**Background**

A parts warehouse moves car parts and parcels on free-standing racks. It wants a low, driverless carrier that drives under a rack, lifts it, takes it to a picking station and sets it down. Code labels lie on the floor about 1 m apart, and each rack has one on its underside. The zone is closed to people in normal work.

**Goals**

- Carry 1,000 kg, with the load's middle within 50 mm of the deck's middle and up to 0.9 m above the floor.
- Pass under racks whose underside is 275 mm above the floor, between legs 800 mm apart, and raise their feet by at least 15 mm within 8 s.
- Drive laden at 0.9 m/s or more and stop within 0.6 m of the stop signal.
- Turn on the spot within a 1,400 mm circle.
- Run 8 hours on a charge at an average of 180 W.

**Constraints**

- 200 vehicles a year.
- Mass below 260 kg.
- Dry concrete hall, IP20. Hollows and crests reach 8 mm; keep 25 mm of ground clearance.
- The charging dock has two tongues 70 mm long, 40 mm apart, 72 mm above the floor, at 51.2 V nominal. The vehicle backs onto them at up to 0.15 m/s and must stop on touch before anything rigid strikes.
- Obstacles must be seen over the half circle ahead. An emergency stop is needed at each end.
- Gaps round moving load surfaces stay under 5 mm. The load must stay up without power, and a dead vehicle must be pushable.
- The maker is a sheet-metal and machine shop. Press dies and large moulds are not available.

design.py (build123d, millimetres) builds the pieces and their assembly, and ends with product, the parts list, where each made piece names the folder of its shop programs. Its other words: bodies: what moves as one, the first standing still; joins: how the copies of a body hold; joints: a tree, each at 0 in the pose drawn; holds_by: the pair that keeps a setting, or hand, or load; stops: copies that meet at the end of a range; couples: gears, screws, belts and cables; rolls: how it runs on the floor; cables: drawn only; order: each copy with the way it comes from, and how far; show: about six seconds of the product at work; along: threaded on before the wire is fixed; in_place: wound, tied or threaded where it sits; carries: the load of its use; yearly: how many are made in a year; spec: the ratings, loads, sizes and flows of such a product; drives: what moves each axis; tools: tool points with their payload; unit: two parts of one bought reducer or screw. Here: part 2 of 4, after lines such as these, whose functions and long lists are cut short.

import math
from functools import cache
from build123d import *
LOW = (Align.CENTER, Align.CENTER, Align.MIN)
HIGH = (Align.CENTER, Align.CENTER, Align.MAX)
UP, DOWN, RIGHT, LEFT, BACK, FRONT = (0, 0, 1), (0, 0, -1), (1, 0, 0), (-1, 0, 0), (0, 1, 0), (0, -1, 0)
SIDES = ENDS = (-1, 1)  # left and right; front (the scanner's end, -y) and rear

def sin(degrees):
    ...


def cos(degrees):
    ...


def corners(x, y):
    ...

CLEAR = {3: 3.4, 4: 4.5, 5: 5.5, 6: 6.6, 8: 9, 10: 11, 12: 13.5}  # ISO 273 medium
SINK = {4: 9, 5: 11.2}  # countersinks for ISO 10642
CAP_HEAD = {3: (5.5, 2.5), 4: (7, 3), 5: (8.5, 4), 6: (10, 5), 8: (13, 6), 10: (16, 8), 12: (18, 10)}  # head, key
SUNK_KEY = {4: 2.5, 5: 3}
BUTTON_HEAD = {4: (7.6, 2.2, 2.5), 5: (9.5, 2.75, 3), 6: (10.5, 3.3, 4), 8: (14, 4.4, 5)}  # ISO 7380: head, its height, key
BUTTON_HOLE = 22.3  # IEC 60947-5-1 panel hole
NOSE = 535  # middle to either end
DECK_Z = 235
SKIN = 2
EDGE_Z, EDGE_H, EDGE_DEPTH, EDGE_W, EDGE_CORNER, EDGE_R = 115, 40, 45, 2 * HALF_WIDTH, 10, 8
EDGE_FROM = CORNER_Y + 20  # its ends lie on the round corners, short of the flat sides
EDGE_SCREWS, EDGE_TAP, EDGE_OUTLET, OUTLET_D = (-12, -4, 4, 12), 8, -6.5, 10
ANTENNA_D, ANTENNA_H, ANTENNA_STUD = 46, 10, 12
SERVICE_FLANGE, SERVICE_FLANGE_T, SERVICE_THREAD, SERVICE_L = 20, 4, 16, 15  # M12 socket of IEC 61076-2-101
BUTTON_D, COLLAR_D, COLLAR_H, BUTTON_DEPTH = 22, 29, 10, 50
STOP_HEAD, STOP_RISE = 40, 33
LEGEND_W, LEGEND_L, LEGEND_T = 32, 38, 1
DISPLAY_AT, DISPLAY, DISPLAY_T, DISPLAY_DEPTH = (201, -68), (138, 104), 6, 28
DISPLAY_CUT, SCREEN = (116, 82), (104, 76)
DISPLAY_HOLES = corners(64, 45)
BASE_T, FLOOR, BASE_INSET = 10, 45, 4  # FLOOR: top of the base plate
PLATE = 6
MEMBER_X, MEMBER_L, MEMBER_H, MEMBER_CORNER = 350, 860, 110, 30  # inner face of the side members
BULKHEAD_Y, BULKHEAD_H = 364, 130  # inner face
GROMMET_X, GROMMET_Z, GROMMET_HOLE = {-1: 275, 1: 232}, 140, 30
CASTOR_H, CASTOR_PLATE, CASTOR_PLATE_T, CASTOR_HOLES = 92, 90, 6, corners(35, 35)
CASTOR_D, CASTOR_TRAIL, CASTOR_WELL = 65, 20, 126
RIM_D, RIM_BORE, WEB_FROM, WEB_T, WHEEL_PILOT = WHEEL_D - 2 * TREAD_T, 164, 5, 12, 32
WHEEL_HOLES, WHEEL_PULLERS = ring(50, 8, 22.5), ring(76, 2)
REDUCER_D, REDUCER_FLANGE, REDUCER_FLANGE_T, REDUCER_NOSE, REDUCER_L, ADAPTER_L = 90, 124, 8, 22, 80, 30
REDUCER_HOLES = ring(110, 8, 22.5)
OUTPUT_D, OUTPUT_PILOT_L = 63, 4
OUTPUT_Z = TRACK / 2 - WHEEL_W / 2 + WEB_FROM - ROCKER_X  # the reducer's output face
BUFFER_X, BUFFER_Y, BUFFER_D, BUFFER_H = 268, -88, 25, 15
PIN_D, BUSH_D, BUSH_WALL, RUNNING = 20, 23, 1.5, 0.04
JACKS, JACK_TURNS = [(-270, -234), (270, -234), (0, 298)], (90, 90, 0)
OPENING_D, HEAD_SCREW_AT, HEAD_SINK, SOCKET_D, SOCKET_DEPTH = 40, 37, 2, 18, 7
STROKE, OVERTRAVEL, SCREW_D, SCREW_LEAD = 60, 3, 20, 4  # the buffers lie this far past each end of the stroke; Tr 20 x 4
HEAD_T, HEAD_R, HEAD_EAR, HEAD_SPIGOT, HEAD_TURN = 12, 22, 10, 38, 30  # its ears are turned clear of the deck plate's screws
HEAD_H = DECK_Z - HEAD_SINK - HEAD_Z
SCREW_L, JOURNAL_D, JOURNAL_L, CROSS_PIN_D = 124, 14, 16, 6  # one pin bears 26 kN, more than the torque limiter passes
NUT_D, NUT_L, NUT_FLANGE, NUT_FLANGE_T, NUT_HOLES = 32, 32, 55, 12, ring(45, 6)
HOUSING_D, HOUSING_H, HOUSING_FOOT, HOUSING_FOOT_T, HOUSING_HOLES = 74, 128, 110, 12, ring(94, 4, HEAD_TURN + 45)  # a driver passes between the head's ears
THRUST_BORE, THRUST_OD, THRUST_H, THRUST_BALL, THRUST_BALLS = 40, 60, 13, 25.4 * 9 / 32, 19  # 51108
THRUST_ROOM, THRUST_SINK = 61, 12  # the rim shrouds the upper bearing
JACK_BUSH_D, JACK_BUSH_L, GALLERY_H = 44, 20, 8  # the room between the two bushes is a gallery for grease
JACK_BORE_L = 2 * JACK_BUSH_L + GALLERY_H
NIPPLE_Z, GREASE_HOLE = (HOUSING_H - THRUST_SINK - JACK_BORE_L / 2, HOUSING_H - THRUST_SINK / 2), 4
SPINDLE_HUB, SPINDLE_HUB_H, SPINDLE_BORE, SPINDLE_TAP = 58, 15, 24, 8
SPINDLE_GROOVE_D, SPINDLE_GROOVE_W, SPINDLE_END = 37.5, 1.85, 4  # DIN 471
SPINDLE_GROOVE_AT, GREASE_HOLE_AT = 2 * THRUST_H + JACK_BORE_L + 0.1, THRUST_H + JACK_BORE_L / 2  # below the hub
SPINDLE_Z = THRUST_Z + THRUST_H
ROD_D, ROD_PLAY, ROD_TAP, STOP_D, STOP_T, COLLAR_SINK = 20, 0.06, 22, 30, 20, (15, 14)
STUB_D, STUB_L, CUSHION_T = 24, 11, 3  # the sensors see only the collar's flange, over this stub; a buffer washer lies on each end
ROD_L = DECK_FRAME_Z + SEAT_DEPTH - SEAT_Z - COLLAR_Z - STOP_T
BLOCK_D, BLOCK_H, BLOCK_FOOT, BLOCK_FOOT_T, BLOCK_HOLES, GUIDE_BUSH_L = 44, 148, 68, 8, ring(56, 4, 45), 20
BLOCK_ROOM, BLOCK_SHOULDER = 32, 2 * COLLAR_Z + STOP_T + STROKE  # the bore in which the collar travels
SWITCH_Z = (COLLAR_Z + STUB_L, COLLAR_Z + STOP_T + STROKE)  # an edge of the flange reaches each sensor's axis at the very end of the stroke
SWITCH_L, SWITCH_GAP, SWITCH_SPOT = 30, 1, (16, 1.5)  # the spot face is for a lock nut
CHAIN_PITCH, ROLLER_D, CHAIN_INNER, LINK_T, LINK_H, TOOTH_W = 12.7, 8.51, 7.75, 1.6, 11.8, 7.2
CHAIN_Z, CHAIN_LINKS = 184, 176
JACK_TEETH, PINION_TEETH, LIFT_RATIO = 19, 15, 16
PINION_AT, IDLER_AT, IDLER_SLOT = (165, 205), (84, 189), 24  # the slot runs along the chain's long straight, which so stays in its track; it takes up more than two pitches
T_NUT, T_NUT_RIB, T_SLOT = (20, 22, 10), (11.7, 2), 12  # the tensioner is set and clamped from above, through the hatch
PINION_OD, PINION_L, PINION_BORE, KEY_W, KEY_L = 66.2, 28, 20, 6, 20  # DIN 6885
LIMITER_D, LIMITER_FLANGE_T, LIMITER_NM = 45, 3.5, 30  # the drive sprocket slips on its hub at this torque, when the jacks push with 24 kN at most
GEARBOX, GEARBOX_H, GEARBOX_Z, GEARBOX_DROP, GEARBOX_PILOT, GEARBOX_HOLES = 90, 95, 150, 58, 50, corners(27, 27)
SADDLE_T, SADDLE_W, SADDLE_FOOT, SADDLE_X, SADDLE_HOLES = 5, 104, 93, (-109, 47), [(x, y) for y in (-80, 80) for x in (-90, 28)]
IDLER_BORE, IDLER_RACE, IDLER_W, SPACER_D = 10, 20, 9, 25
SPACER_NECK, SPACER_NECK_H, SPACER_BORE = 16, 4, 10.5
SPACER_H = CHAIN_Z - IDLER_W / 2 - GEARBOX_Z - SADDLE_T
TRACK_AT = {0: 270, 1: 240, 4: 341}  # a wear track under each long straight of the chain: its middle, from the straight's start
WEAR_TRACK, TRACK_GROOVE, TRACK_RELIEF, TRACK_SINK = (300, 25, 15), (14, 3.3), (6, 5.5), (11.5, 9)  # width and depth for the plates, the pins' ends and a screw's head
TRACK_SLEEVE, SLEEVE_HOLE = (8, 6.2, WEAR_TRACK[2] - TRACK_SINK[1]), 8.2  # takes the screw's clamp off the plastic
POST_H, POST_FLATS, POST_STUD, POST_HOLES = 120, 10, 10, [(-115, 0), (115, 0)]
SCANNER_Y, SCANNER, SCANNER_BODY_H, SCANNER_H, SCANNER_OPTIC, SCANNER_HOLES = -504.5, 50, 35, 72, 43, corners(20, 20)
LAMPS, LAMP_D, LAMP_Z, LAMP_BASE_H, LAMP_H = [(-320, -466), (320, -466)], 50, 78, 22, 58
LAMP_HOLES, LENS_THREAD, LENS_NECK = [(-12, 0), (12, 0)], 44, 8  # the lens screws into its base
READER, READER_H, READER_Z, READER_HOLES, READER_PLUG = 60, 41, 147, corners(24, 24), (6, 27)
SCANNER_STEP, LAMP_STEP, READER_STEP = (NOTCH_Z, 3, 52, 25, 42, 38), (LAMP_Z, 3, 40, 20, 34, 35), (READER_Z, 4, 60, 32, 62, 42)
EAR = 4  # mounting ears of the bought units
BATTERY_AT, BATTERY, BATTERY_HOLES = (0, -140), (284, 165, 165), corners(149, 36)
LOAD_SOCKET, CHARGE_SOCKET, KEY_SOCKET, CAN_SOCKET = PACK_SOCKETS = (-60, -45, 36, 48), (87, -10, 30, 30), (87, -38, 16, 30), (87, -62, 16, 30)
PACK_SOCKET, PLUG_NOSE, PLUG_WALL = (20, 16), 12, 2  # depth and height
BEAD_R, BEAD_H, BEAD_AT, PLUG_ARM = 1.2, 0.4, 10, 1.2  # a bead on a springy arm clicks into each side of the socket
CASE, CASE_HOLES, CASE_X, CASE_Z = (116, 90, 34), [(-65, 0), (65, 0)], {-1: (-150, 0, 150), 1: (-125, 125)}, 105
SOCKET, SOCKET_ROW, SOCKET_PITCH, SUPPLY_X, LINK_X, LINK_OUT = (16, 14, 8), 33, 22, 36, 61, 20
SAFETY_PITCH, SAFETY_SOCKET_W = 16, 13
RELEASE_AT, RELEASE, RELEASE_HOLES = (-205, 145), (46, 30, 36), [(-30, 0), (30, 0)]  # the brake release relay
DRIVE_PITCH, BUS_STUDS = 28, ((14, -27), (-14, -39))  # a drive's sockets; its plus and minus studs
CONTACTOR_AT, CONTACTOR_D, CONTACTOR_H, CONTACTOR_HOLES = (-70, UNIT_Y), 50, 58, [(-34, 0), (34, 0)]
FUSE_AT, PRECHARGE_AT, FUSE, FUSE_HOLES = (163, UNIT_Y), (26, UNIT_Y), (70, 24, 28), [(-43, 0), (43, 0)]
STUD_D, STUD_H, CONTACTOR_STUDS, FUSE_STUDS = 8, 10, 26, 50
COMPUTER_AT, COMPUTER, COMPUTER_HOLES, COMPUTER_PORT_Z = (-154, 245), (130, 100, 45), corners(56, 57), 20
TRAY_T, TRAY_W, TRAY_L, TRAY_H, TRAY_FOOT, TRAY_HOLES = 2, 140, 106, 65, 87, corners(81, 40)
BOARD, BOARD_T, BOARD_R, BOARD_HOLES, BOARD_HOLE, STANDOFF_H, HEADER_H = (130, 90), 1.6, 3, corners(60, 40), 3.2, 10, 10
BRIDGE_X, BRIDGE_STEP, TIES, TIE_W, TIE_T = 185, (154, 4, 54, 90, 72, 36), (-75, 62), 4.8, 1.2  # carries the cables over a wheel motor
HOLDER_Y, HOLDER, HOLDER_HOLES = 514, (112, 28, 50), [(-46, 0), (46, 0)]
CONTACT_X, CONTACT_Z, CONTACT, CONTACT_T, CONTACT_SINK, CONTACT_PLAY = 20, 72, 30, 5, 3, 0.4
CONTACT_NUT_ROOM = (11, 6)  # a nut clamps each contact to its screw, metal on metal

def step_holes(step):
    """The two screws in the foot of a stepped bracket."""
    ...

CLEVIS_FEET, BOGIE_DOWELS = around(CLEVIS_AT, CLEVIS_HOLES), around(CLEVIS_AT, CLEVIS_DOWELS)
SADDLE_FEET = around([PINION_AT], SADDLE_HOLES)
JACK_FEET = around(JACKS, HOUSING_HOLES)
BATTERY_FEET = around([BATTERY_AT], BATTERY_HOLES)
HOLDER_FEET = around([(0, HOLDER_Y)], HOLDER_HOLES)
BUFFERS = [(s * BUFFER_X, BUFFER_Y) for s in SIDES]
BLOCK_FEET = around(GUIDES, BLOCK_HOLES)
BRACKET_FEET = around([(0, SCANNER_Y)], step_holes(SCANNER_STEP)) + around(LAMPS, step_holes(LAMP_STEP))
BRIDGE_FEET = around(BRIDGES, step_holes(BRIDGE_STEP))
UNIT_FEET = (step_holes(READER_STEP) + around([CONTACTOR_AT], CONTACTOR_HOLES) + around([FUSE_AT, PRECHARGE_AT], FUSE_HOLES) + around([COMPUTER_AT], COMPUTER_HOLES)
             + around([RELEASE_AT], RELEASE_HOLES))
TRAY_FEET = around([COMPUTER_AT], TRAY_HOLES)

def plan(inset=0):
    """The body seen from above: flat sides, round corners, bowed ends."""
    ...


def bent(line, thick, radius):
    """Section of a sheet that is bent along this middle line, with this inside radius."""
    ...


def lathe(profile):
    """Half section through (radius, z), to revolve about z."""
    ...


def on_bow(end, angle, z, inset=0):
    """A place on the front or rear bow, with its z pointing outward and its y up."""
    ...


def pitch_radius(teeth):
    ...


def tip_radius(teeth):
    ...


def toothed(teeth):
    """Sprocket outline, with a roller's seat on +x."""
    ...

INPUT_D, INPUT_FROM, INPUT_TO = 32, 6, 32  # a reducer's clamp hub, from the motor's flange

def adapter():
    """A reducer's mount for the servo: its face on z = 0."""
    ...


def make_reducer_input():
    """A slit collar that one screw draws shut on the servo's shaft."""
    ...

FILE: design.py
def make_wheel_reducer():
    """z = 0 is the face that seats on the rocker."""
    with BuildPart() as case:
        Cylinder((REDUCER_D - RUNNING) / 2, REDUCER_NOSE, align=LOW)
        chamfer(case.edges().group_by(Axis.Z)[-1], 1)
        Cylinder(REDUCER_FLANGE / 2, REDUCER_FLANGE_T, align=HIGH)
        Cylinder(REDUCER_D / 2, REDUCER_L - ADAPTER_L, align=HIGH)
        with Locations((0, 0, -REDUCER_L)):
            add(adapter())
        Hole(INPUT_D / 2 + 0.05)
        with Locations((0, 0, -20.1)):  # room of the output flange and its two bearings
            Cylinder(OUTPUT_D / 2 + 0.05, REDUCER_L, align=LOW, mode=Mode.SUBTRACT)
        with Locations(*REDUCER_HOLES):
            Hole(CLEAR[6] / 2, REDUCER_FLANGE_T)
    return case.part


def make_wheel_reducer_output():
    with BuildPart() as output:
        with Locations((0, 0, -20)):
            Cylinder(OUTPUT_D / 2, OUTPUT_Z + 20, align=LOW)
        with Locations((0, 0, INPUT_TO + 0.5 - REDUCER_L)):
            Cylinder((WHEEL_PILOT - RUNNING) / 2, REDUCER_L - INPUT_TO - 0.5 + OUTPUT_Z + OUTPUT_PILOT_L, align=LOW)
        with Locations(*[(x, y, OUTPUT_Z) for x, y in WHEEL_HOLES]):
            Cylinder(6 / 2, 15, align=HIGH, mode=Mode.SUBTRACT)
    return output.part


# Castors: the origin is on the floor under the swivel

RACE_D, RACE_H, KINGPIN_D, CASTOR_AXLE, FORK_T, TWIN_W = 70, 16, 50, 12, 10, 22


def make_castor_plate():
    with BuildPart() as plate:
        with BuildSketch(Plane.XY.offset(CASTOR_H)):
            RectangleRounded(CASTOR_PLATE, CASTOR_PLATE, 10)
            with Locations(*CASTOR_HOLES):
                Circle(CLEAR[8] / 2, mode=Mode.SUBTRACT)
        extrude(amount=-CASTOR_PLATE_T)
        with Locations((0, 0, CASTOR_H - CASTOR_PLATE_T)):
            Cylinder(KINGPIN_D / 2, RACE_H - 5, align=HIGH)  # inner race
    return plate.part


def make_castor_fork():
    top = CASTOR_H - CASTOR_PLATE_T
    with BuildPart() as fork:
        with BuildSketch(Plane.YZ):
            Polygon((-25, top - RACE_H), (CASTOR_TRAIL - 12, CASTOR_D / 2), (CASTOR_TRAIL + 12, CASTOR_D / 2), (30, top - RACE_H), align=None)
            with Locations((CASTOR_TRAIL, CASTOR_D / 2)):
                Circle(14)
                Circle(CASTOR_AXLE / 2 + 0.03, mode=Mode.SUBTRACT)
        extrude(amount=FORK_T / 2, both=True)
        with Locations((0, 0, top - RACE_H)):
            Cylinder(RACE_D / 2, RACE_H - 0.5, align=LOW)
        with Locations((0, 0, top)):
            Cylinder(KINGPIN_D / 2 + 0.03, RACE_H - 5, align=HIGH, mode=Mode.SUBTRACT)
    return fork.part


def make_castor_wheel():
    inner = FORK_T / 2 + 0.3
    with BuildPart() as twin:
        with Locations(*[(0, 0, s * (inner + TWIN_W / 2)) for s in SIDES]):
            Cylinder(CASTOR_D / 2, TWIN_W)
        fillet(twin.edges().filter_by(GeomType.CIRCLE), 3)
        with Locations(*[(0, 0, s * (inner + TWIN_W)) for s in SIDES]):
            Cylinder(CASTOR_D / 2 - 9, 6, mode=Mode.SUBTRACT)
        Cylinder(CASTOR_AXLE / 2, 2 * (inner + TWIN_W))
    return twin.part


# Jacks

HOUSING = [(THRUST_ROOM / 2, 0), (HOUSING_FOOT / 2, 0), (HOUSING_FOOT / 2, HOUSING_FOOT_T), (HOUSING_D / 2 + 2, HOUSING_FOOT_T), (HOUSING_D / 2, HOUSING_FOOT_T + 2),
           (HOUSING_D / 2, HOUSING_H - 1), (HOUSING_D / 2 - 1, HOUSING_H), (THRUST_ROOM / 2, HOUSING_H), (THRUST_ROOM / 2, HOUSING_H - THRUST_SINK),
           (JACK_BUSH_D / 2 + 1, HOUSING_H - THRUST_SINK), (JACK_BUSH_D / 2, HOUSING_H - THRUST_SINK - 1),
           (JACK_BUSH_D / 2, HOUSING_H - THRUST_SINK - JACK_BORE_L), (THRUST_ROOM / 2, HOUSING_H - THRUST_SINK - JACK_BORE_L)]
NIPPLE_PLACES = [Location((HOUSING_D / 2, 0, z), (0, 90, 0)) for z in NIPPLE_Z]


def make_jack_housing():
    with BuildPart() as housing:
        revolve(lathe(HOUSING), Axis.Z)
        with Locations(*HOUSING_HOLES):
            Hole(CLEAR[6] / 2)
        with Locations(*NIPPLE_PLACES):
            Hole(6 / 2, HOUSING_D / 2)
    return housing.part


SHANK_D = THRUST_BORE - RUNNING
SHANK_L = SPINDLE_GROOVE_AT + SPINDLE_GROOVE_W + SPINDLE_END
TEETH_Z = CHAIN_Z - TOOTH_W / 2 - SPINDLE_Z
TOOTH_TAPER = (5, 1.2)  # the teeth narrow toward their tips
SPINDLE_RIM = [(SPINDLE_HUB / 2, TEETH_Z), (tip_radius(JACK_TEETH) - TOOTH_TAPER[0], TEETH_Z), (tip_radius(JACK_TEETH), TEETH_Z + TOOTH_TAPER[1]),
               (tip_radius(JACK_TEETH), TEETH_Z + TOOTH_W - TOOTH_TAPER[1]), (tip_radius(JACK_TEETH) - TOOTH_TAPER[0], TEETH_Z + TOOTH_W), (SPINDLE_HUB / 2, TEETH_Z + TOOTH_W)]


def make_jack_spindle():
    """Sprocket and hollow shaft in one; it carries the lead screw's nut. z = 0 stands on the thrust bearing."""
    with BuildPart() as spindle:
        revolve(lathe(SPINDLE_RIM), Axis.Z)
        extrude(toothed(JACK_TEETH), SPINDLE_HUB_H, UP, mode=Mode.INTERSECT)
        Cylinder(SPINDLE_HUB / 2, SPINDLE_HUB_H, align=LOW)
        Cylinder(SHANK_D / 2, SHANK_L, align=HIGH)
        chamfer(spindle.edges().group_by(Axis.Z)[0], 1)
        with Locations((0, 0, -SPINDLE_GROOVE_AT)):
            Cylinder(THRUST_BORE / 2, SPINDLE_GROOVE_W, align=HIGH, mode=Mode.SUBTRACT)
            Cylinder(SPINDLE_GROOVE_D / 2, SPINDLE_GROOVE_W, align=HIGH)
        Hole(SPINDLE_BORE / 2)
        with Locations(Location((0, 0, -GREASE_HOLE_AT), (0, 90, 0))):
            Hole(GREASE_HOLE / 2)
        with Locations((0, 0, SPINDLE_HUB_H)):
            CounterSinkHole(NUT_D / 2, NUT_D / 2 + 0.5, NUT_L + 1, counter_sink_angle=90)
            with Locations(*NUT_HOLES):
                Cylinder(5 / 2, SPINDLE_TAP + 3.5, align=HIGH, mode=Mode.SUBTRACT)
    return spindle.part


def head_outline():
    with BuildSketch() as outline:
        lean = math.degrees(math.asin((HEAD_R - HEAD_EAR) / HEAD_SCREW_AT))
        with BuildLine():
            for e in ENDS:
                hub, ear = (HEAD_R * sin(lean), e * HEAD_R * cos(lean)), (HEAD_SCREW_AT + HEAD_EAR * sin(lean), e * HEAD_EAR * cos(lean))
                ThreePointArc((-hub[0], hub[1]), (0, e * HEAD_R), hub)
                Line(hub, ear)
                Line((-hub[0], hub[1]), (-ear[0], ear[1]))
                ThreePointArc((e * ear[0], ear[1]), (e * (HEAD_SCREW_AT + HEAD_EAR), 0), (e * ear[0], -ear[1]))
        make_face()
    return outline.sketch


def make_jack_head():
    """Its spigot shows in the deck's opening, with a socket for a rack's locating cone."""
    with BuildPart() as head:
        extrude(head_outline(), HEAD_T, UP)
        Cylinder(HEAD_SPIGOT / 2, HEAD_H, align=LOW)
        chamfer(head.edges().group_by(Axis.Z)[-1], 0.5)
        with Locations((0, 0, HEAD_H)):
            CounterBoreHole(JOURNAL_D / 2, SOCKET_D / 2, SOCKET_DEPTH)
        with Locations(*[(s * HEAD_SCREW_AT, 0) for s in SIDES]):
            Hole(8 / 2)
        with Locations(Location((0, 0, HEAD_T / 2), (90, 0, 0))):
            Cylinder(CROSS_PIN_D / 2, 2 * HEAD_R, mode=Mode.SUBTRACT)
    return head.part


def make_lead_screw():
    with BuildPart() as screw:
        Cylinder(SCREW_D / 2, SCREW_L, align=HIGH)
        Cylinder((JOURNAL_D - RUNNING) / 2, JOURNAL_L, align=LOW)
        chamfer(screw.edges().group_by(Axis.Z)[0] + screw.edges().group_by(Axis.Z)[-1], 1)
        with Locations(Location((0, 0, HEAD_T / 2), (90, 0, 0))):
            Cylinder(CROSS_PIN_D / 2, SCREW_D, mode=Mode.SUBTRACT)
    return screw.part


def make_lead_nut():
    with BuildPart() as nut:
        Cylinder(NUT_FLANGE / 2, NUT_FLANGE_T, align=LOW)
        Cylinder((NUT_D - RUNNING) / 2, NUT_L, align=HIGH)
        Hole(SCREW_D / 2 + 0.05)
        with Locations(*NUT_HOLES):
            Hole(CLEAR[5] / 2)
    return nut.part


BALL_TRACK = (THRUST_BORE + THRUST_OD) / 4


def thrust_ring(bore, outside):
    with BuildPart() as washer:
        Cylinder(outside / 2, (THRUST_H - 0.55 * THRUST_BALL) / 2, align=LOW)
        Cylinder(bore / 2, THRUST_H, mode=Mode.SUBTRACT)
        fillet(washer.edges().filter_by(GeomType.CIRCLE).group_by(Axis.Z)[0], 0.6)
        with Locations((0, 0, THRUST_H / 2 + 0.02 * THRUST_BALL - 0.02)):
            Torus(BALL_TRACK, 0.52 * THRUST_BALL, mode=Mode.SUBTRACT)  # the groove that the balls run in
    return washer.part


def make_thrust_housing_washer():
    return thrust_ring(THRUST_BORE + 2, THRUST_OD)


def make_thrust_balls():
    with BuildPart() as balls:
        Cylinder(BALL_TRACK + 0.58 * THRUST_BALL, 0.35 * THRUST_BALL)  # the cage
        Cylinder(BALL_TRACK - 0.58 * THRUST_BALL, THRUST_H, mode=Mode.SUBTRACT)
        with PolarLocations(BALL_TRACK, THRUST_BALLS):
            Sphere(THRUST_BALL / 2)
    return Pos(0, 0, THRUST_H / 2) * balls.part


def make_thrust_shaft_washer():
    return Location((0, 0, THRUST_H), (180, 0, 0)) * thrust_ring(THRUST_BORE, THRUST_OD - 0.2)


# Guides

BLOCK = [(BLOCK_ROOM / 2, 0), (BLOCK_FOOT / 2, 0), (BLOCK_FOOT / 2, BLOCK_FOOT_T), (BLOCK_D / 2, BLOCK_FOOT_T), (BLOCK_D / 2, BLOCK_H - 1), (BLOCK_D / 2 - 1, BLOCK_H),
         (BUSH_D / 2 + 0.5, BLOCK_H), (BUSH_D / 2, BLOCK_H - 0.5), (BUSH_D / 2, BLOCK_SHOULDER + 0.5), (BUSH_D / 2 + 0.5, BLOCK_SHOULDER), (BLOCK_ROOM / 2, BLOCK_SHOULDER)]
SWITCH_PLACES = [Location((0, BLOCK_D / 2, z), (-90, 0, 0)) for z in SWITCH_Z]


def make_guide_block():
    """Its foot and the seats of both bushes are turned in one chucking; the lift sensors screw into its wall."""
    with BuildPart() as block:
        revolve(lathe(BLOCK), Axis.Z)
        with Locations(*BLOCK_HOLES):
            Hole(CLEAR[6] / 2)
        with Locations(*SWITCH_PLACES):
            CounterBoreHole(8 / 2, SWITCH_SPOT[0] / 2, SWITCH_SPOT[1], BLOCK_D / 2)
    return block.part


def make_guide_rod():
    with BuildPart() as rod:
        Cylinder((ROD_D - ROD_PLAY) / 2, ROD_L, align=LOW)
        chamfer(rod.edges().filter_by(GeomType.CIRCLE), 1)
        with Locations((0, 0, 0), (0, 0, ROD_L)):
            Cylinder(8 / 2, 2 * ROD_TAP, mode=Mode.SUBTRACT)
    return rod.part


def make_stop_collar():
    """Its flange trips the lift sensors; past the ends of the stroke its buffers meet the base plate or the guide block."""
    with BuildPart() as collar:
        Cylinder(STUB_D / 2, STUB_L, align=LOW)
        with Locations((0, 0, STUB_L)):
            Cylinder(STOP_D / 2, STOP_T - STUB_L, align=LOW)
        chamfer(collar.edges().group_by(Axis.Z)[0] + collar.edges().group_by(Axis.Z)[-1], 0.5)
        with Locations(Location((0, 0, 0), (180, 0, 0))):
            CounterBoreHole(CLEAR[8] / 2, COLLAR_SINK[0] / 2, COLLAR_SINK[1])
    return collar.part


def make_proximity_switch():
    with BuildPart() as switch:
        Cylinder(8 / 2, SWITCH_L, align=HIGH)
        chamfer(switch.edges().filter_by(GeomType.CIRCLE), 0.5)
    return switch.part


# Lift drive

def hat(width, height, foot, thick):
    """Middle line of a top hat section: inside width, overall height, middle to the tip of a foot."""
    leg, top = (width + thick) / 2, height - thick / 2
    return [(-foot, thick / 2), (-leg, thick / 2), (-leg, top), (leg, top), (leg, thick / 2), (foot, thick / 2)]


SADDLE_LINE = hat(SADDLE_W, GEARBOX_Z + SADDLE_T - FLOOR, SADDLE_FOOT, SADDLE_T)


def make_lift_saddle():
    """Carries the lift gearbox and the tensioner."""
    with BuildPart() as saddle:
        with BuildSketch(Plane.YZ.offset(SADDLE_X[0])):
            add(bent(SADDLE_LINE, SADDLE_T, SADDLE_T))
        extrude(amount=SADDLE_X[1] - SADDLE_X[0])
        with BuildSketch():
            Circle(GEARBOX_PILOT / 2 + 0.25)
            with Locations(*GEARBOX_HOLES):
                Circle(CLEAR[6] / 2)
            with Locations(*SADDLE_HOLES):
                Circle(CLEAR[8] / 2)
            with Locations((IDLER_AT[0] - PINION_AT[0], IDLER_AT[1] - PINION_AT[1])):
                RectangleRounded(IDLER_SLOT + T_NUT[0], T_SLOT, 0.5, rotation=IDLER_WAY)
        extrude(amount=GEARBOX_Z, mode=Mode.SUBTRACT)
    return saddle.part


GEARBOX_MOTOR = Location((-GEARBOX / 2 - ADAPTER_L, 0, -GEARBOX_DROP), (0, 90, 180))  # the servo's flange
GEARBOX_SHAFT = 28
PINION_Z = CHAIN_Z + TOOTH_W / 2 - PINION_L - GEARBOX_Z  # end of the hub, over the gearbox


def make_lift_gearbox():
    with BuildPart() as case:
        Box(GEARBOX, GEARBOX, GEARBOX_H, align=HIGH)
        chamfer(case.edges().filter_by(Axis.Z), 4)
        Cylinder(GEARBOX_PILOT / 2, SADDLE_T - 1, align=LOW)
        with Locations(GEARBOX_MOTOR):
            add(adapter())
            Cylinder(INPUT_D / 2 + 0.05, ADAPTER_L + GEARBOX / 2, align=LOW, mode=Mode.SUBTRACT)
        with Locations((0, 0, SADDLE_T)):
            Cylinder(GEARBOX_SHAFT / 2 + 0.05, GEARBOX_H - 5, align=HIGH, mode=Mode.SUBTRACT)
        with Locations(*GEARBOX_HOLES):
            Cylinder(6 / 2, 15, align=HIGH, mode=Mode.SUBTRACT)
    return case.part


def make_lift_gearbox_input():
    with BuildPart() as hub:
        add(make_reducer_input())
        with Locations((0, 0, INPUT_TO)):
            Cylinder(8, ADAPTER_L + (GEARBOX - GEARBOX_SHAFT) / 2 - INPUT_TO - 0.5, align=LOW)
    return hub.part


KEY_FLOOR = PINION_BORE / 2 - 3.5
KEY_PLACE = Location((KEY_FLOOR, 0, PINION_Z + PINION_L / 2), (0, 90, 0))
PINION_SCREWS = [Location((0, 0, PINION_L / 2 + 3), turn) for turn in ((0, 90, 0), (-90, 0, 0))]  # one on the key, one on the shaft


def make_lift_gearbox_output():
    with BuildPart() as shaft:
        with Locations((0, 0, PINION_Z)):
            Cylinder(GEARBOX_SHAFT / 2, PINION_Z + GEARBOX_H - 10.1, align=HIGH)
            Cylinder((PINION_BORE - RUNNING) / 2, PINION_L, align=LOW)
        chamfer(shaft.edges().group_by(Axis.Z)[-1], 1)
        with Locations(KEY_PLACE):
            add(make_key(), mode=Mode.SUBTRACT)
    return shaft.part


def make_key():
    with BuildPart() as key:
        with BuildSketch():
            SlotOverall(KEY_L, KEY_W)
        extrude(amount=KEY_W)
    return key.part


def plate_sprocket():
    """Centred on z = 0."""
    seat, flank = 0.505 * ROLLER_D, 0.12 * ROLLER_D * (PINION_TEETH + 2)
    half, side, root, pitch_r = 70 - 45 / PINION_TEETH, 0.13 * CHAIN_PITCH, (PINION_OD - CHAIN_PITCH) / 2, pitch_radius(PINION_TEETH)
    end = Vector(pitch_r - seat * cos(half), seat * sin(half))
    centre = Vector(pitch_r - (seat + flank) * cos(half), (seat + flank) * sin(half))  # of the flank
    r = PINION_OD / 2 + 0.3
    tip = (centre.normalized() * r).rotate(Axis.Z, -math.degrees(math.acos((centre.length**2 + r**2 - flank**2) / (2 * centre.length * r))))
    middle = centre + ((end + tip) / 2 - centre).normalized() * flank
    with BuildPart() as pinion:
        revolve(lathe([(0, -TOOTH_W / 2), (root, -TOOTH_W / 2), (PINION_OD / 2, side - TOOTH_W / 2), (PINION_OD / 2, TOOTH_W / 2 - side), (root, TOOTH_W / 2), (0, TOOTH_W / 2)]), Axis.Z)
        with BuildSketch(mode=Mode.PRIVATE) as gap:
            with BuildLine():
                ThreePointArc(end, (pitch_r - seat, 0), (end.X, -end.Y))
                for s in SIDES:
                    ThreePointArc(*[(p.X, s * p.Y) for p in (end, middle, tip)])
                Polyline((tip.X, -tip.Y), (r + 1, -tip.Y), (r + 1, tip.Y), tip)
            make_face()
        with BuildSketch(Plane.XY.offset(-TOOTH_W / 2)):
            with PolarLocations(0, PINION_TEETH):
                add(gap.sketch)
        extrude(amount=TOOTH_W, mode=Mode.SUBTRACT)
    return pinion.part


def make_pinion():
    """A torque limiter: a setting nut and a disc spring hold the sprocket between two linings, on a keyed hub that points along +z."""
    with BuildPart() as limiter:
        add(plate_sprocket())
        with Locations((0, 0, -TOOTH_W / 2)):
            Cylinder(LIMITER_D / 2, LIMITER_FLANGE_T, align=HIGH)
        with Locations((0, 0, TOOTH_W / 2)):
            Cylinder(LIMITER_D / 2, PINION_L - TOOTH_W, align=LOW)
        with Locations((0, 0, TOOTH_W)):  # between the pressure ring and the nut
            Cylinder(LIMITER_D / 2, 2, align=LOW, mode=Mode.SUBTRACT)
            Cylinder(LIMITER_D / 2 - 2, 2, align=LOW)
        Hole(PINION_BORE / 2)
        Box(KEY_FLOOR + KEY_W + 0.3, KEY_W, 2 * PINION_L, align=(Align.MIN, Align.CENTER, Align.CENTER), mode=Mode.SUBTRACT)
        with Locations(*PINION_SCREWS):
            Cylinder(6 / 2, LIMITER_D, align=LOW, mode=Mode.SUBTRACT)
    return limiter.part


def make_idler():
    with BuildPart() as idler:
        extrude(toothed(PINION_TEETH), TOOTH_W / 2, both=True)
        Cylinder(IDLER_RACE, IDLER_W - 1)
        Hole(IDLER_RACE / 2 + 0.03)
    return idler.part


def make_idler_race():
    with BuildPart() as race:
        Cylinder(IDLER_RACE / 2, IDLER_W)
        Hole(IDLER_BORE / 2 + 0.03)
    return race.part


def make_idler_spacer():
    with BuildPart() as spacer:
        Cylinder(SPACER_D / 2, SPACER_H - SPACER_NECK_H, align=LOW)
        Cylinder(SPACER_NECK / 2, SPACER_H, align=LOW)
        Hole(SPACER_BORE / 2)
    return spacer.part


def make_t_nut():
    """Its shoulders bear on z = 0, and its rib runs in the saddle's slot."""
    with BuildPart() as nut:
        Box(*T_NUT, align=HIGH)
        Box(T_NUT[0], *T_NUT_RIB, align=LOW)
        Hole(10 / 2)
    return nut.part


def tangent(wheel, following):
    """Heading and length of the chain's straight between two sprockets, each given by centre, teeth and way round."""
    (a, m, s), (b, n, t) = wheel, following
    span, offset = math.dist(a, b), t * pitch_radius(n) - s * pitch_radius(m)
    return math.degrees(math.atan2(b[1] - a[1], b[0] - a[0]) - math.asin(offset / span)), math.sqrt(span**2 - offset**2)


IDLER_WAY = tangent((JACKS[1], JACK_TEETH, 1), (IDLER_AT, PINION_TEETH, -1))[0]


def idler_at(take_up):
    return IDLER_AT[0] + take_up * cos(IDLER_WAY), IDLER_AT[1] + take_up * sin(IDLER_WAY)


def chain_run(take_up):
    """The chain's course, anticlockwise: for each sprocket its centre, teeth, way round, the angle at which the chain meets it, the angle that it wraps, and the straight that follows."""
    wheels = [(JACKS[0], JACK_TEETH, 1), (JACKS[1], JACK_TEETH, 1), (idler_at(take_up), PINION_TEETH, -1), (PINION_AT, PINION_TEETH, 1), (JACKS[2], JACK_TEETH, 1)]
    straights = [tangent(a, b) for a, b in zip(wheels, wheels[1:] + wheels[:1])]
    return [(Vector(centre), teeth, way, straights[k - 1][0] - 90 * way, way * (straights[k][0] - straights[k - 1][0]) % 360, *straights[k]) for k, (centre, teeth, way) in enumerate(wheels)]


def chain_pitches(take_up):
    return sum(teeth * wrap / 360 + length / CHAIN_PITCH for _, teeth, _, _, wrap, _, length in chain_run(take_up))


TAKE_UP = 0
for _ in range(8):  # the tensioner slides from its slot's middle until the chain is taut
    TAKE_UP -= (chain_pitches(TAKE_UP) - CHAIN_LINKS) / (chain_pitches(TAKE_UP + 1) - chain_pitches(TAKE_UP))


def chain_pins():
    """Every pin of the chain, and for each sprocket the angle at which a roller lies in it."""
    pins, turns, done = [], [], 0
    for centre, teeth, way, start, wrap, heading, length in chain_run(TAKE_UP):
        radial = lambda angle: centre + Vector(cos(angle), sin(angle)) * pitch_radius(teeth)
        turns.append(start + way * (len(pins) - done) * 360 / teeth)
        while len(pins) < done + teeth * wrap / 360:
            pins.append(radial(start + way * (len(pins) - done) * 360 / teeth))
        done += teeth * wrap / 360
        while len(pins) < min(done + length / CHAIN_PITCH, CHAIN_LINKS):
            pins.append(radial(start + way * wrap) + Vector(cos(heading), sin(heading)) * (len(pins) - done) * CHAIN_PITCH)
        done += length / CHAIN_PITCH
    return pins, turns


def make_chain():
    """Plates and rollers without their pins."""
    links = []
    for inside, rollers in ((CHAIN_INNER / 2, True), (CHAIN_INNER / 2 + LINK_T, False)):  # inner and outer link
        with BuildPart() as link:
            for z in (inside, -inside - LINK_T):
                with BuildSketch(Plane.XY.offset(z)):
                    SlotCenterToCenter(CHAIN_PITCH, LINK_H)
                extrude(amount=LINK_T)
            if rollers:
                with GridLocations(CHAIN_PITCH, 0, 2, 1):
                    Cylinder(ROLLER_D / 2, CHAIN_INNER)
        links.append(link.solids())
    pins = chain_pins()[0]
    places = [Location((p + q) / 2, (0, 0, math.degrees(math.atan2(q.Y - p.Y, q.X - p.X)))) for p, q in zip(pins, pins[1:] + pins[:1])]
    return Part([solid.moved(place) for k, place in enumerate(places) for solid in links[k % 2]])


def track_place(straight):
    """Where a wear track lies under this straight of the chain; its x runs along it."""
    centre, teeth, way, start, wrap, heading, _ = chain_run(TAKE_UP)[straight]
    return Location(centre + Vector(pitch_radius(teeth), 0).rotate(Axis.Z, start + way * wrap), heading) * Pos(TRACK_AT[straight], 0)


TRACKS = [track_place(straight) for straight in TRACK_AT]
POSTS = [tuple((track * Pos(*hole)).position)[:2] for track in TRACKS for hole in POST_HOLES]
BASE_TAPS = {5: BRACKET_FEET + BRIDGE_FEET + UNIT_FEET + TRAY_FEET, 6: JACK_FEET + BLOCK_FEET + BATTERY_FEET + HOLDER_FEET + BUFFERS + POSTS, 8: CLEVIS_FEET + SADDLE_FEET}


def make_wear_track():
    """The chain's lower plates slide in its groove, over the cables."""
    with BuildPart() as track:
        Box(*WEAR_TRACK, align=LOW)
        with Locations((0, 0, WEAR_TRACK[2])):
            for groove in (TRACK_GROOVE, TRACK_RELIEF):
                Box(WEAR_TRACK[0], *groove, align=HIGH, mode=Mode.SUBTRACT)
            with Locations(*POST_HOLES):
                CounterBoreHole(SLEEVE_HOLE / 2, TRACK_SINK[0] / 2, TRACK_SINK[1])
    return track.part


def make_track_post():
    with BuildPart() as post:
        with BuildSketch():
            RegularPolygon(POST_FLATS / 2, 6, major_radius=False)
        extrude(amount=POST_H)
        Cylinder(6 / 2, POST_STUD, align=HIGH)
        with Locations((0, 0, POST_H)):
            Hole(6 / 2, POST_STUD + 2)
    return post.part


# Sensors, lamps and their brackets

def step_line(step):
    top, thick, _, nose, leg, foot = step
    return [(-nose, top - FLOOR - thick / 2), (leg, top - FLOOR - thick / 2), (leg, thick / 2), (leg + foot, thick / 2)]


def stepped(step, holes, hole):
    """A Z bracket: its foot stands on the base plate behind the unit that it carries."""
    _, thick, width, *_ = step
    with BuildPart() as bracket:
        with BuildSketch(Plane.YZ):
            add(bent(step_line(step), thick, thick))
        extrude(amount=width / 2, both=True)
        with Locations(*step_holes(step)):
            Hole(CLEAR[5] / 2)
        with Locations(*holes):
            Hole(hole / 2)
    return bracket.part


def make_scanner_bracket():
    with BuildPart() as bracket:
        add(stepped(SCANNER_STEP, SCANNER_HOLES, CLEAR[3]))
    return bracket.part


def make_lamp_bracket():
    with BuildPart() as bracket:
        add(stepped(LAMP_STEP, LAMP_HOLES, CLEAR[3]))
        fillet(bracket.edges().filter_by(Axis.Z).group_by(Axis.Y)[0], 15)
    return bracket.part


LOWER_READER_PLUG, PLUG_HOLE = READER_Z - READER_STEP[1] - READER_PLUG[1], 28  # for the body of an M12 plug


def make_reader_bracket():
    with BuildPart() as bracket:
        add(stepped(READER_STEP, READER_HOLES, 4))
        with Locations(Location((0, 0, LOWER_READER_PLUG - FLOOR), (90, 0, 0))):
            Hole(PLUG_HOLE / 2)
    return bracket.part


def make_cable_bridge():
    with BuildPart() as bridge:
        add(stepped(BRIDGE_STEP, [(0, y) for y in range(-70, 60, 36)], 20))
    return bridge.part


def make_cable_tie():
    """Round a bridge and its cables."""
    width, height = BRIDGE_STEP[2], BRIDGE_STEP[1] + 9
    with BuildPart() as tie:
        with BuildSketch(Plane.XZ):
            with Locations((0, height / 2 - BRIDGE_STEP[1])):
                RectangleRounded(width + 2 * TIE_T, height + 2 * TIE_T, 1.5)
                Rectangle(width, height, mode=Mode.SUBTRACT)
        extrude(amount=TIE_W / 2, both=True)
        with Locations((0, 0, height - BRIDGE_STEP[1] + TIE_T)):
            Box(8, 8, 4, align=LOW)
    return tie.part


def make_scanner():
    with BuildPart() as scanner:
        with BuildSketch():
            RectangleRounded(SCANNER, SCANNER, 3)
        extrude(amount=SCANNER_BODY_H)
        with Locations((0, 0, SCANNER_BODY_H)):
            Cone(SCANNER_OPTIC / 2, SCANNER_OPTIC / 2 - 1, SCANNER_H - SCANNER_BODY_H, align=LOW)
        fillet(scanner.edges().group_by(Axis.Z)[-1], 2)
        with Locations(*[Location((x, -SCANNER / 2, 17), (90, 0, 0)) for x in (-9, -3, 3, 9)]):  # status lights
            Cylinder(1.2, 1, mode=Mode.SUBTRACT)
        with Locations(*SCANNER_HOLES):
            Cylinder(3 / 2, 7, align=LOW, mode=Mode.SUBTRACT)
    return scanner.part


def make_lamp_base():
    with BuildPart() as base:
        Cylinder(LAMP_D / 2, LAMP_BASE_H, align=LOW)
        with Locations((0, 0, LAMP_BASE_H - 5)):
            Torus(LAMP_D / 2, 0.8, mode=Mode.SUBTRACT)
        with Locations(*LAMP_HOLES):
            Cylinder(3 / 2, 7, align=LOW, mode=Mode.SUBTRACT)
        with Locations((0, 0, LAMP_BASE_H)):
            Cylinder(LENS_THREAD / 2, LENS_NECK, align=HIGH, mode=Mode.SUBTRACT)
    return base.part


def make_lamp_lens():
    with BuildPart() as lens:
        with Locations((0, 0, LAMP_BASE_H)):
            Cylinder(LAMP_D / 2, LAMP_H - LAMP_BASE_H, align=LOW)
            Cylinder(LENS_THREAD / 2, LENS_NECK, align=HIGH)
        fillet(lens.edges().group_by(Axis.Z)[-1], 5)
    return lens.part


def make_code_reader():
    """It looks along +z."""
    with BuildPart() as reader:
        with BuildSketch():
            RectangleRounded(READER, READER, 5)
        extrude(amount=READER_H)
        with Locations((0, 0, READER_H)):
            Cylinder(21, 3, align=HIGH, mode=Mode.SUBTRACT)  # ring light
            Cylinder(9, 3, align=HIGH)  # lens
        with Locations(Location((0, READER / 2, READER_PLUG[1]), (-90, 0, 0))):
            Cylinder(6, READER_PLUG[0], align=LOW)  # M12 plug
        with Locations(*READER_HOLES):
            Hole(CLEAR[4] / 2)
    return reader.part


# Buttons and display: z = 0 is the cover's outer face

def make_legend_plate():
    with BuildPart() as plate:
        with BuildSketch():
            Circle(LEGEND_W / 2)
            Rectangle(LEGEND_W, LEGEND_L, align=(Align.CENTER, Align.MIN))
            Circle(BUTTON_HOLE / 2, mode=Mode.SUBTRACT)
        extrude(amount=LEGEND_T)
        with Locations((0, LEGEND_L - 9, LEGEND_T)):  # frame of the label
            Box(LEGEND_W, 18, 2, align=LOW)
        with Locations((0, LEGEND_L - 9, LEGEND_T + 2)):
            Box(LEGEND_W - 5, 13, 1, mode=Mode.SUBTRACT)
    return plate.part


BARREL_L, CAP_D = 16, 25

def make_button_collar():
    with BuildPart() as collar:
        with Locations((0, 0, LEGEND_T)):
            Cylinder(COLLAR_D / 2, COLLAR_H, align=LOW)
            fillet(collar.edges().group_by(Axis.Z)[-1], 1)
            Cylinder(BUTTON_D / 2, BARREL_L + LEGEND_T, align=HIGH)
        with Locations((0, 0, LEGEND_T + COLLAR_H)):
            Cylinder(CAP_D / 2, 6, align=HIGH, mode=Mode.SUBTRACT)
    return collar.part


def make_button_cap():
    with BuildPart() as cap:
        with Locations((0, 0, LEGEND_T + COLLAR_H - 6)):
            Cylinder(CAP_D / 2, 7.5, align=LOW)
        fillet(cap.edges().group_by(Axis.Z)[-1], 1)
    return cap.part


def make_stop_head():
    top = LEGEND_T + COLLAR_H
    with BuildPart() as head:
        revolve(lathe([(0, top - 6), (CAP_D / 2, top - 6), (CAP_D / 2, top + 1), (COLLAR_D / 2 + 1, top + 1), (COLLAR_D / 2 + 2, STOP_RISE - 8),
                       (STOP_HEAD / 2, STOP_RISE - 6), (STOP_HEAD / 2, STOP_RISE - 2), (STOP_HEAD / 2 - 6, STOP_RISE), (0, STOP_RISE)]), Axis.Z)
        fillet(head.edges().filter_by(GeomType.CIRCLE).filter_by(lambda e: abs(e.radius - STOP_HEAD / 2) < 0.01), 1.5)
    return head.part


def make_button_nut():
    with BuildPart() as nut:
        with BuildSketch(Plane.XY.offset(-SKIN)):
            Circle(COLLAR_D / 2)
            with PolarLocations(COLLAR_D / 2, 12):
                Circle(1.2, mode=Mode.SUBTRACT)
            Circle(BUTTON_D / 2, mode=Mode.SUBTRACT)
        extrude(amount=-6)
    return nut.part


def make_button_contacts():
    with BuildPart() as contacts:
        with Locations((0, 0, -BARREL_L)):
            Box(COLLAR_D, COLLAR_D, 6, align=HIGH)
            with GridLocations(10, 0, 2, 1):
                Box(9.7, 36, BUTTON_DEPTH - BARREL_L, align=HIGH)
        with Locations(*[(x, y, -BUTTON_DEPTH) for x, y in corners(5, 12)]):  # terminal screws
            Cylinder(3, 4, mode=Mode.SUBTRACT)
    return contacts.part


def make_display():
    with BuildPart() as display:
        with BuildSketch():
            RectangleRounded(*DISPLAY, 4)
        extrude(amount=DISPLAY_T)
        chamfer(display.edges().group_by(Axis.Z)[-1], 1.5)
        with BuildSketch():
            RectangleRounded(DISPLAY_CUT[0] - 1, DISPLAY_CUT[1] - 1, 2)
        extrude(amount=-DISPLAY_DEPTH)
        with Locations((0, 0, DISPLAY_T)):
            Box(*SCREEN, 1.5, align=HIGH, mode=Mode.SUBTRACT)
        with Locations(*DISPLAY_HOLES):
            Cylinder(3 / 2, 5, align=LOW, mode=Mode.SUBTRACT)
    return display.part


def make_screen():
    with BuildPart() as screen:
        with Locations((0, 0, DISPLAY_T - 1.5)):
            Box(*SCREEN, 1.2, align=LOW)
    return screen.part


# Electrics

def eared(size, holes, thread):
    """A box on z = 0 with a mounting plate that reaches to its screws."""
    reach = [max(side, 2 * max(abs(p[k]) for p in holes) + 2 * thread + 4) for k, side in enumerate(size[:2])]
    with BuildPart() as unit:
        Box(*size, align=LOW)
        fillet(unit.edges().filter_by(Axis.Z), 3)
        with BuildSketch():
            RectangleRounded(*reach, 3)
            with Locations(*holes):
                Circle(CLEAR[thread] / 2, mode=Mode.SUBTRACT)
        extrude(amount=EAR)
    return unit.part


def make_battery():
    with BuildPart() as battery:
        add(eared(BATTERY, BATTERY_HOLES, 6))
        with BuildSketch(Plane.XZ):  # handle
            with Locations((0, BATTERY[2])):
                RectangleRounded(130, 24, 8)
                RectangleRounded(114, 12, 4, mode=Mode.SUBTRACT)
        extrude(amount=8, both=True)
        with Locations((0, 0, BATTERY[2])):
            Box(110, 50, 20, align=HIGH, mode=Mode.SUBTRACT)  # room for the hand
        for x, y, width, _ in PACK_SOCKETS:
            with Locations((x, y, BATTERY[2] + PACK_SOCKET[1] / 2)):
                Box(PACK_SOCKET[0], width, PACK_SOCKET[1], align=(Align.MAX, Align.CENTER, Align.CENTER))
                add(plug_nose(width), mode=Mode.SUBTRACT)
    return battery.part


def plug_nose(width):
    """It points along -x; one corner is cut off as its key."""
    with BuildPart() as nose:
        Box(PLUG_NOSE, width - 2 * PLUG_WALL, PACK_SOCKET[1] - 2 * PLUG_WALL, align=(Align.MAX, Align.CENTER, Align.CENTER))
        chamfer(nose.edges().filter_by(Axis.X).group_by(Axis.Z)[-1].sort_by(Axis.Y)[0], 3)
        with Locations(*[(-BEAD_AT, s * (width / 2 - PLUG_WALL + BEAD_H - BEAD_R), 0) for s in SIDES]):
            Cylinder(BEAD_R, 5)
    return nose.part


@cache
def make_pack_plug(width, length):
    with BuildPart() as plug:
        Box(length, width, PACK_SOCKET[1], align=(Align.MIN, Align.CENTER, Align.CENTER))
        chamfer(plug.edges().group_by(Axis.X)[-1], 1.5)
        with Locations(*[(length / 2, s * width / 2, 0) for s in SIDES]):  # grips
            Cylinder(2, PACK_SOCKET[1], mode=Mode.SUBTRACT)
        add(plug_nose(width))
        with Locations(*[(0, s * (width / 2 - PLUG_WALL - 1.5 * PLUG_ARM), 0) for s in SIDES]):
            Box(PLUG_NOSE, PLUG_ARM, PACK_SOCKET[1], align=(Align.MAX, Align.CENTER, Align.CENTER), mode=Mode.SUBTRACT)
    return plug.part


def cased(sockets, ends=True, width=SOCKET[0]):
    """A case for a bulkhead, with keyed sockets along the top of its face, and at both ends."""
    with BuildPart() as unit:
        add(eared(CASE, CASE_HOLES, 5))
        with Locations(*[(x, SOCKET_ROW, CASE[2]) for x in sockets]):
            Box(width, *SOCKET[1:], align=LOW)
        if ends:
            with Locations(*[(0, y, LINK_OUT) for y in (-SOCKET_ROW, SOCKET_ROW)]):
                Box(2 * LINK_X, 20, 16)
    return unit.part


def finned(case):
    with BuildPart() as unit:
        add(case)
        with Locations((0, 0, CASE[2])):
            with GridLocations(10, 0, 10, 1):
                Box(5, 40, 12, mode=Mode.SUBTRACT)
    return unit.part


def make_servo_drive():
    """Link, motor, encoder and link above; below, the DC bus's studs for ring lugs."""
    with BuildPart() as drive:
        add(finned(cased([k * DRIVE_PITCH for k in (-1.5, -0.5, 0.5, 1.5)], ends=False)))
        with Locations(*[(x, y, CASE[2]) for x, y in BUS_STUDS]):
            Cylinder(STUD_D / 2, STUD_H, align=LOW)
    return drive.part


def make_converter():
    return finned(cased([SUPPLY_X]))


def make_safety_controller():
    return cased([k * SAFETY_PITCH for k in range(-3, 4)], width=SAFETY_SOCKET_W)


def make_release_relay():
    """One socket on its top is for safety controller and service lead, the other for the two wheel brakes."""
    with BuildPart() as relay:
        add(eared(RELEASE, RELEASE_HOLES, 5))
        with Locations((0, 0, RELEASE[2])):
            with GridLocations(SOCKET_PITCH, 0, 2, 1):
                Box(*SOCKET, align=LOW)
    return relay.part


def make_contactor():
    with BuildPart() as contactor:
        Cylinder(CONTACTOR_D / 2, CONTACTOR_H, align=LOW)
        with BuildSketch():
            SlotOverall(2 * CONTACTOR_HOLES[1][0] + 16, 20)
            with Locations(*CONTACTOR_HOLES):
                Circle(CLEAR[5] / 2, mode=Mode.SUBTRACT)
        extrude(amount=EAR)
        with Locations((0, 0, CONTACTOR_H)):
            Box(3, CONTACTOR_D - 6, 14, align=LOW)  # barrier between the studs
            with GridLocations(CONTACTOR_STUDS, 0, 2, 1):
                Cylinder(STUD_D / 2, STUD_H + 2, align=LOW)
    return contactor.part


def make_fuse_holder():
    with BuildPart() as holder:
        add(eared(FUSE, FUSE_HOLES, 5))
        with Locations((0, 0, FUSE[2])):
            with GridLocations(FUSE_STUDS / 2, 0, 3, 1):  # to the contactor, to the converter, from the battery
                Cylinder(STUD_D / 2, STUD_H, align=LOW)
    return holder.part


def make_precharge_relay():
    with BuildPart() as relay:
        add(eared(FUSE, FUSE_HOLES, 5))
        with Locations((0, 0, FUSE[2])):
            with GridLocations(FUSE_STUDS, 0, 2, 1):  # to the DC bus, from the fuse
                Cylinder(STUD_D / 2, STUD_H, align=LOW)
    return relay.part


def make_computer():
    with BuildPart() as computer:
        add(eared(COMPUTER, COMPUTER_HOLES, 5))
        with Locations((0, 0, COMPUTER[2])):
            with GridLocations(9, 0, 13, 1):
                Box(5, COMPUTER[1], 14, mode=Mode.SUBTRACT)
        with Locations((0, 0, COMPUTER_PORT_Z)):
            with GridLocations(SOCKET_PITCH, COMPUTER[1], 5, 2):
                Box(SOCKET[0], SOCKET[2], SOCKET[1])
    return computer.part


TRAY_LINE = hat(TRAY_W, TRAY_H, TRAY_FOOT, TRAY_T)


def make_board_tray():
    with BuildPart() as tray:
        with BuildSketch(Plane.XZ):
            add(bent(TRAY_LINE, TRAY_T, TRAY_T))
        extrude(amount=TRAY_L / 2, both=True)
        with Locations(*TRAY_HOLES):
            Hole(CLEAR[5] / 2)
        with Locations(*BOARD_HOLES):
            Hole(STANDOFF_D / 2)
    return tray.part


STANDOFF_D = 4.2  # M3 self-clinching standoff


def make_interface_board():
    with BuildPart() as board:
        with BuildSketch():
            RectangleRounded(*BOARD, BOARD_R)
            with Locations(*BOARD_HOLES):
                Circle(BOARD_HOLE / 2, mode=Mode.SUBTRACT)
        extrude(amount=BOARD_T)
    return board.part


def make_antenna():
    with BuildPart() as antenna:
        Cylinder(ANTENNA_D / 2, ANTENNA_H, align=LOW)
        fillet(antenna.edges().group_by(Axis.Z)[-1], 5)
        Cylinder(12 / 2, ANTENNA_STUD, align=HIGH)
    return antenna.part


def make_service_socket():
    with BuildPart() as socket:
        Cylinder(SERVICE_FLANGE / 2, SERVICE_FLANGE_T, align=LOW)
        Cylinder(SERVICE_THREAD / 2, SERVICE_L, align=HIGH)
        with Locations((0, 0, SERVICE_FLANGE_T)):
            Hole(12 / 2, 9)
            Cylinder(8.4 / 2, 9, align=HIGH)  # the insert
    return socket.part


def make_key_lock():
    """It stands in a button's collar; the key is out."""
    with BuildPart() as lock:
        add(make_button_cap())
        with Locations((0, 0, LEGEND_T + COLLAR_H)):
            Box(2, 8, 8, mode=Mode.SUBTRACT)
    return lock.part


EDGE_PLACES = [on_bow(1, angle, EDGE_Z) for angle in EDGE_SCREWS]


def make_safety_edge():
    """A foam bumper on a rail that is bent to the rear bow and into both corners."""
    with BuildPart() as edge:
        with BuildSketch(Plane.XY.offset(EDGE_Z)) as outline:
            add(plan(-EDGE_DEPTH))
            with Locations((0, EDGE_FROM)):
                Rectangle(EDGE_W, 2 * NOSE, align=(Align.CENTER, Align.MIN), mode=Mode.INTERSECT)
            fillet(outline.vertices().filter_by(lambda v: abs(v.X) > EDGE_W / 2 - 1 and v.Y > EDGE_FROM + 1), EDGE_CORNER)
        extrude(amount=EDGE_H / 2, both=True)
        fillet(edge.edges().filter_by(Plane.XY).filter_by(lambda e: e.center().Y > EDGE_FROM + 1), EDGE_R)
        extrude(plan(), DECK_Z, UP, mode=Mode.SUBTRACT)
        with Locations(on_bow(1, EDGE_OUTLET, EDGE_Z)):
            Cylinder(OUTLET_D / 2, 2 * OUTLET_D)
        with Locations(*EDGE_PLACES):
            Cylinder(4 / 2, 2 * EDGE_TAP, mode=Mode.SUBTRACT)
    return edge.part


def make_contact_holder():
    with BuildPart() as holder:
        Box(*HOLDER, align=LOW)
        with Locations((0, HOLDER[1] / 2, CONTACT_Z - FLOOR)):  # the groove keeps the contacts from turning
            Box(HOLDER[0], 2 * CONTACT_SINK, CONTACT + CONTACT_PLAY, mode=Mode.SUBTRACT)
        with Locations(*HOLDER_HOLES):
            Hole(CLEAR[6] / 2)
        with Locations(*[Location((s * CONTACT_X, HOLDER[1] / 2 - CONTACT_SINK, CONTACT_Z - FLOOR), (-90, 0, 0)) for s in SIDES]):
            CounterBoreHole(CLEAR[5] / 2, CONTACT_NUT_ROOM[0] / 2, CONTACT_NUT_ROOM[1])
    return holder.part


def make_charge_contact():
    with BuildPart() as contact:
        with BuildSketch():
            RectangleRounded(CONTACT, CONTACT, 2)
        extrude(amount=CONTACT_T)
        with Locations((0, 0, CONTACT_T)):
            CounterSinkHole(CLEAR[5] / 2, SINK[5] / 2, counter_sink_angle=90)
    return contact.part


# Standard parts

@cache
def make_cap_screw(thread, length):
    head, key = CAP_HEAD[thread]
    with BuildPart() as screw:
        Cylinder(head / 2, thread, align=LOW)
        Cylinder(thread / 2, length, align=HIGH)
        chamfer(screw.edges().group_by(Axis.Z)[0] + screw.edges().group_by(Axis.Z)[-1], 0.08 * thread)
        with BuildSketch(Plane.XY.offset(thread)):
            RegularPolygon(key / 2, 6, major_radius=False)
        extrude(amount=-0.55 * thread, mode=Mode.SUBTRACT)
    return screw.part


@cache
def make_sunk_screw(thread, length):
    head = 2.24 * thread
    with BuildPart() as screw:
        revolve(lathe([(0, -length), (thread / 2, -length), (thread / 2, (thread - head) / 2), (head / 2, 0), (0, 0)]), Axis.Z)
        with BuildSketch():
            RegularPolygon(SUNK_KEY[thread] / 2, 6, major_radius=False)
        extrude(amount=-0.44 * thread, mode=Mode.SUBTRACT)
    return screw.part


@cache
def make_button_screw(thread, length):
    head, height, key = BUTTON_HEAD[thread]
    with BuildPart() as screw:
        Cylinder(head / 2, height, align=LOW)
        fillet(screw.edges().group_by(Axis.Z)[-1], 0.85 * height)
        Cylinder(thread / 2, length, align=HIGH)
        with BuildSketch(Plane.XY.offset(height)):
            RegularPolygon(key / 2, 6, major_radius=False)
        extrude(amount=-0.6 * height, mode=Mode.SUBTRACT)
    return screw.part


def make_set_screw():
    """ISO 4026 M6 x 10."""
    with BuildPart() as screw:
        Cylinder(6 / 2, 10, align=HIGH)
        chamfer(screw.edges().group_by(Axis.Z)[0], 0.6)
        with BuildSketch():
            RegularPolygon(3 / 2, 6, major_radius=False)
        extrude(amount=-3.9, mode=Mode.SUBTRACT)
    return screw.part


@cache
def make_nut(thread, flats, height, collar=0):
    with BuildPart() as nut:
        with BuildSketch():
            RegularPolygon(flats / 2, 6, major_radius=False)
        extrude(amount=height)
        Cylinder(0.45 * flats, height + collar, align=LOW)
        Hole(thread / 2)
    return nut.part


@cache
def make_sleeve(outside, bore, length):
    """Washers, standoffs and plain bushes."""
    with BuildPart() as sleeve:
        Cylinder(outside / 2, length, align=LOW)
        Hole(bore / 2)
    return sleeve.part


def make_pivot_bush():
    with BuildPart() as bush:
        Cylinder(30 / 2, BUSH_WALL, align=LOW)
        Cylinder(BUSH_D / 2, 10, align=HIGH)
        Hole(PIN_D / 2)
    return bush.part


def make_circlip(groove, thick, width, lug, gap):
    """DIN 471, sprung into its groove."""
    inner = groove / 2
    with BuildPart() as clip:
        with BuildSketch():
            with Locations((0, 0.2 * width)):
                Circle(inner + 0.8 * width)
            with Locations((0, -0.6 * inner)):
                Rectangle(gap + 2 * lug, inner + lug, align=(Align.CENTER, Align.MAX))
            Circle(inner + lug, mode=Mode.INTERSECT)
            Circle(inner, mode=Mode.SUBTRACT)
            Rectangle(gap, inner + 2 * lug, align=(Align.CENTER, Align.MAX), mode=Mode.SUBTRACT)
            with PolarLocations(inner + lug / 2, 2, -90 - (spread := math.degrees((gap + lug) / (2 * inner + lug))), 4 * spread):
                Circle(lug / 5, mode=Mode.SUBTRACT)  # for the pliers
        extrude(amount=thick)
    return clip.part


@cache
def make_dowel(d, length):
    with BuildPart() as dowel:
        Cylinder(d / 2, length, align=LOW)
        chamfer(dowel.edges().filter_by(GeomType.CIRCLE), 0.1 * d)
    return dowel.part


def make_spring_pin():
    with BuildPart() as pin:
        Cylinder(CROSS_PIN_D / 2, 40)
        chamfer(pin.edges().filter_by(GeomType.CIRCLE), 0.5)
        Hole(CROSS_PIN_D / 2 - 1.2)
        Box(0.7, CROSS_PIN_D, 40, align=(Align.CENTER, Align.MAX, Align.CENTER), mode=Mode.SUBTRACT)  # the slot lies in the line of the load
    return pin.part


GREASE_NIPPLE_D = 6  # thread, major diameter
GREASE_NIPPLE_DEEP = 5.5  # length of the thread
GREASE_NIPPLE_AF = 7  # hexagon, across flats
GREASE_NIPPLE_BODY = 3  # height of the hexagon
GREASE_NIPPLE_ANGLE = 0  # the head's lean from the thread's axis
GREASE_NIPPLE_Z = 3  # height at which the head's axis leaves the thread's
GREASE_NIPPLE_OUT = 0  # along the head's axis to its foot
GREASE_NIPPLE_HEAD = 6.5  # diameter of the head's bead, which the coupler grips


def make_grease_nipple_nipple():
    lean = math.radians(GREASE_NIPPLE_ANGLE)
    along = (math.sin(lean), 0, math.cos(lean))
    with BuildPart() as nipple:
        Cylinder(GREASE_NIPPLE_D / 2, GREASE_NIPPLE_DEEP, align=(Align.CENTER, Align.CENTER, Align.MAX))
        chamfer(nipple.edges().group_by(Axis.Z)[0], 0.6)
        with BuildSketch():
            RegularPolygon(GREASE_NIPPLE_AF / 2, 6, major_radius=False, rotation=30)  # a flat faces +x
        extrude(amount=GREASE_NIPPLE_BODY)
        with BuildSketch(Plane(origin=(0, 0, GREASE_NIPPLE_Z), x_dir=(along[2], 0, -along[0]), z_dir=(0, -1, 0))):  # half the head
            f = GREASE_NIPPLE_OUT
            Polygon((0, 0), (3, 0), (3, f), (2.45, f + 1.4), (2.45, f + 2.8), (GREASE_NIPPLE_HEAD / 2, f + 3.8), (GREASE_NIPPLE_HEAD / 2, f + 4.9), (1.6, f + 7.5), (0, f + 7.5), align=None)
        revolve(axis=Axis((0, 0, GREASE_NIPPLE_Z), along))
        with Locations(Plane(origin=(0, 0, GREASE_NIPPLE_Z), x_dir=(along[2], 0, -along[0]), z_dir=along).offset(GREASE_NIPPLE_OUT + 7.5)):
            Cylinder(1, 1, mode=Mode.SUBTRACT)
            with Locations((0, 0, -0.9)):
                Sphere(0.9)  # the ball that closes it
        with Locations((0, 0, -GREASE_NIPPLE_DEEP)):
            Cylinder(1.25, GREASE_NIPPLE_DEEP + GREASE_NIPPLE_Z, align=(Align.CENTER, Align.CENTER, Align.MIN), mode=Mode.SUBTRACT)
    return nipple.part


def make_buffer():
    with BuildPart() as buffer:
        Cylinder(BUFFER_D / 2, BUFFER_H, align=LOW)
        Cylinder(6 / 2, BASE_T, align=HIGH)
    return buffer.part


def make_grommet():
    lip = 2
    with BuildPart() as grommet:
        with Locations(*[(0, 0, s * (PLATE + lip) / 2) for s in SIDES]):
            Cylinder(GROMMET_HOLE / 2 + 1.25 * lip, lip)
        fillet(grommet.edges().filter_by(GeomType.CIRCLE), 0.4 * lip)
        Cylinder(GROMMET_HOLE / 2, PLATE)
        Hole(GROMMET_HOLE / 2 - 2.5)
    return grommet.part


# Places

def place(at, z=UP, x=None):
    return Plane(at, x_dir=x, z_dir=z).location


def spots(points, z, way=UP):
    """Places at these points of the plan; a screw's head points the given way."""
    return [place((x, y, z), way, RIGHT) for x, y in points]


def on(frames, points, z, way=UP):
    """The same pattern in each of several frames."""
    return [frame * spot for frame in frames for spot in spots(points, z, way)]


MIDDLE = [(0, 0)]
FLIP = Rot(180, 0, 0)
MEMBERS = [place((s * MEMBER_X - PLATE * (s < 0), 0, FLOOR), RIGHT, BACK) for s in SIDES]
BULKHEADS = [place((0, e * BULKHEAD_Y + PLATE * (e > 0), FLOOR), FRONT, RIGHT) for e in ENDS]
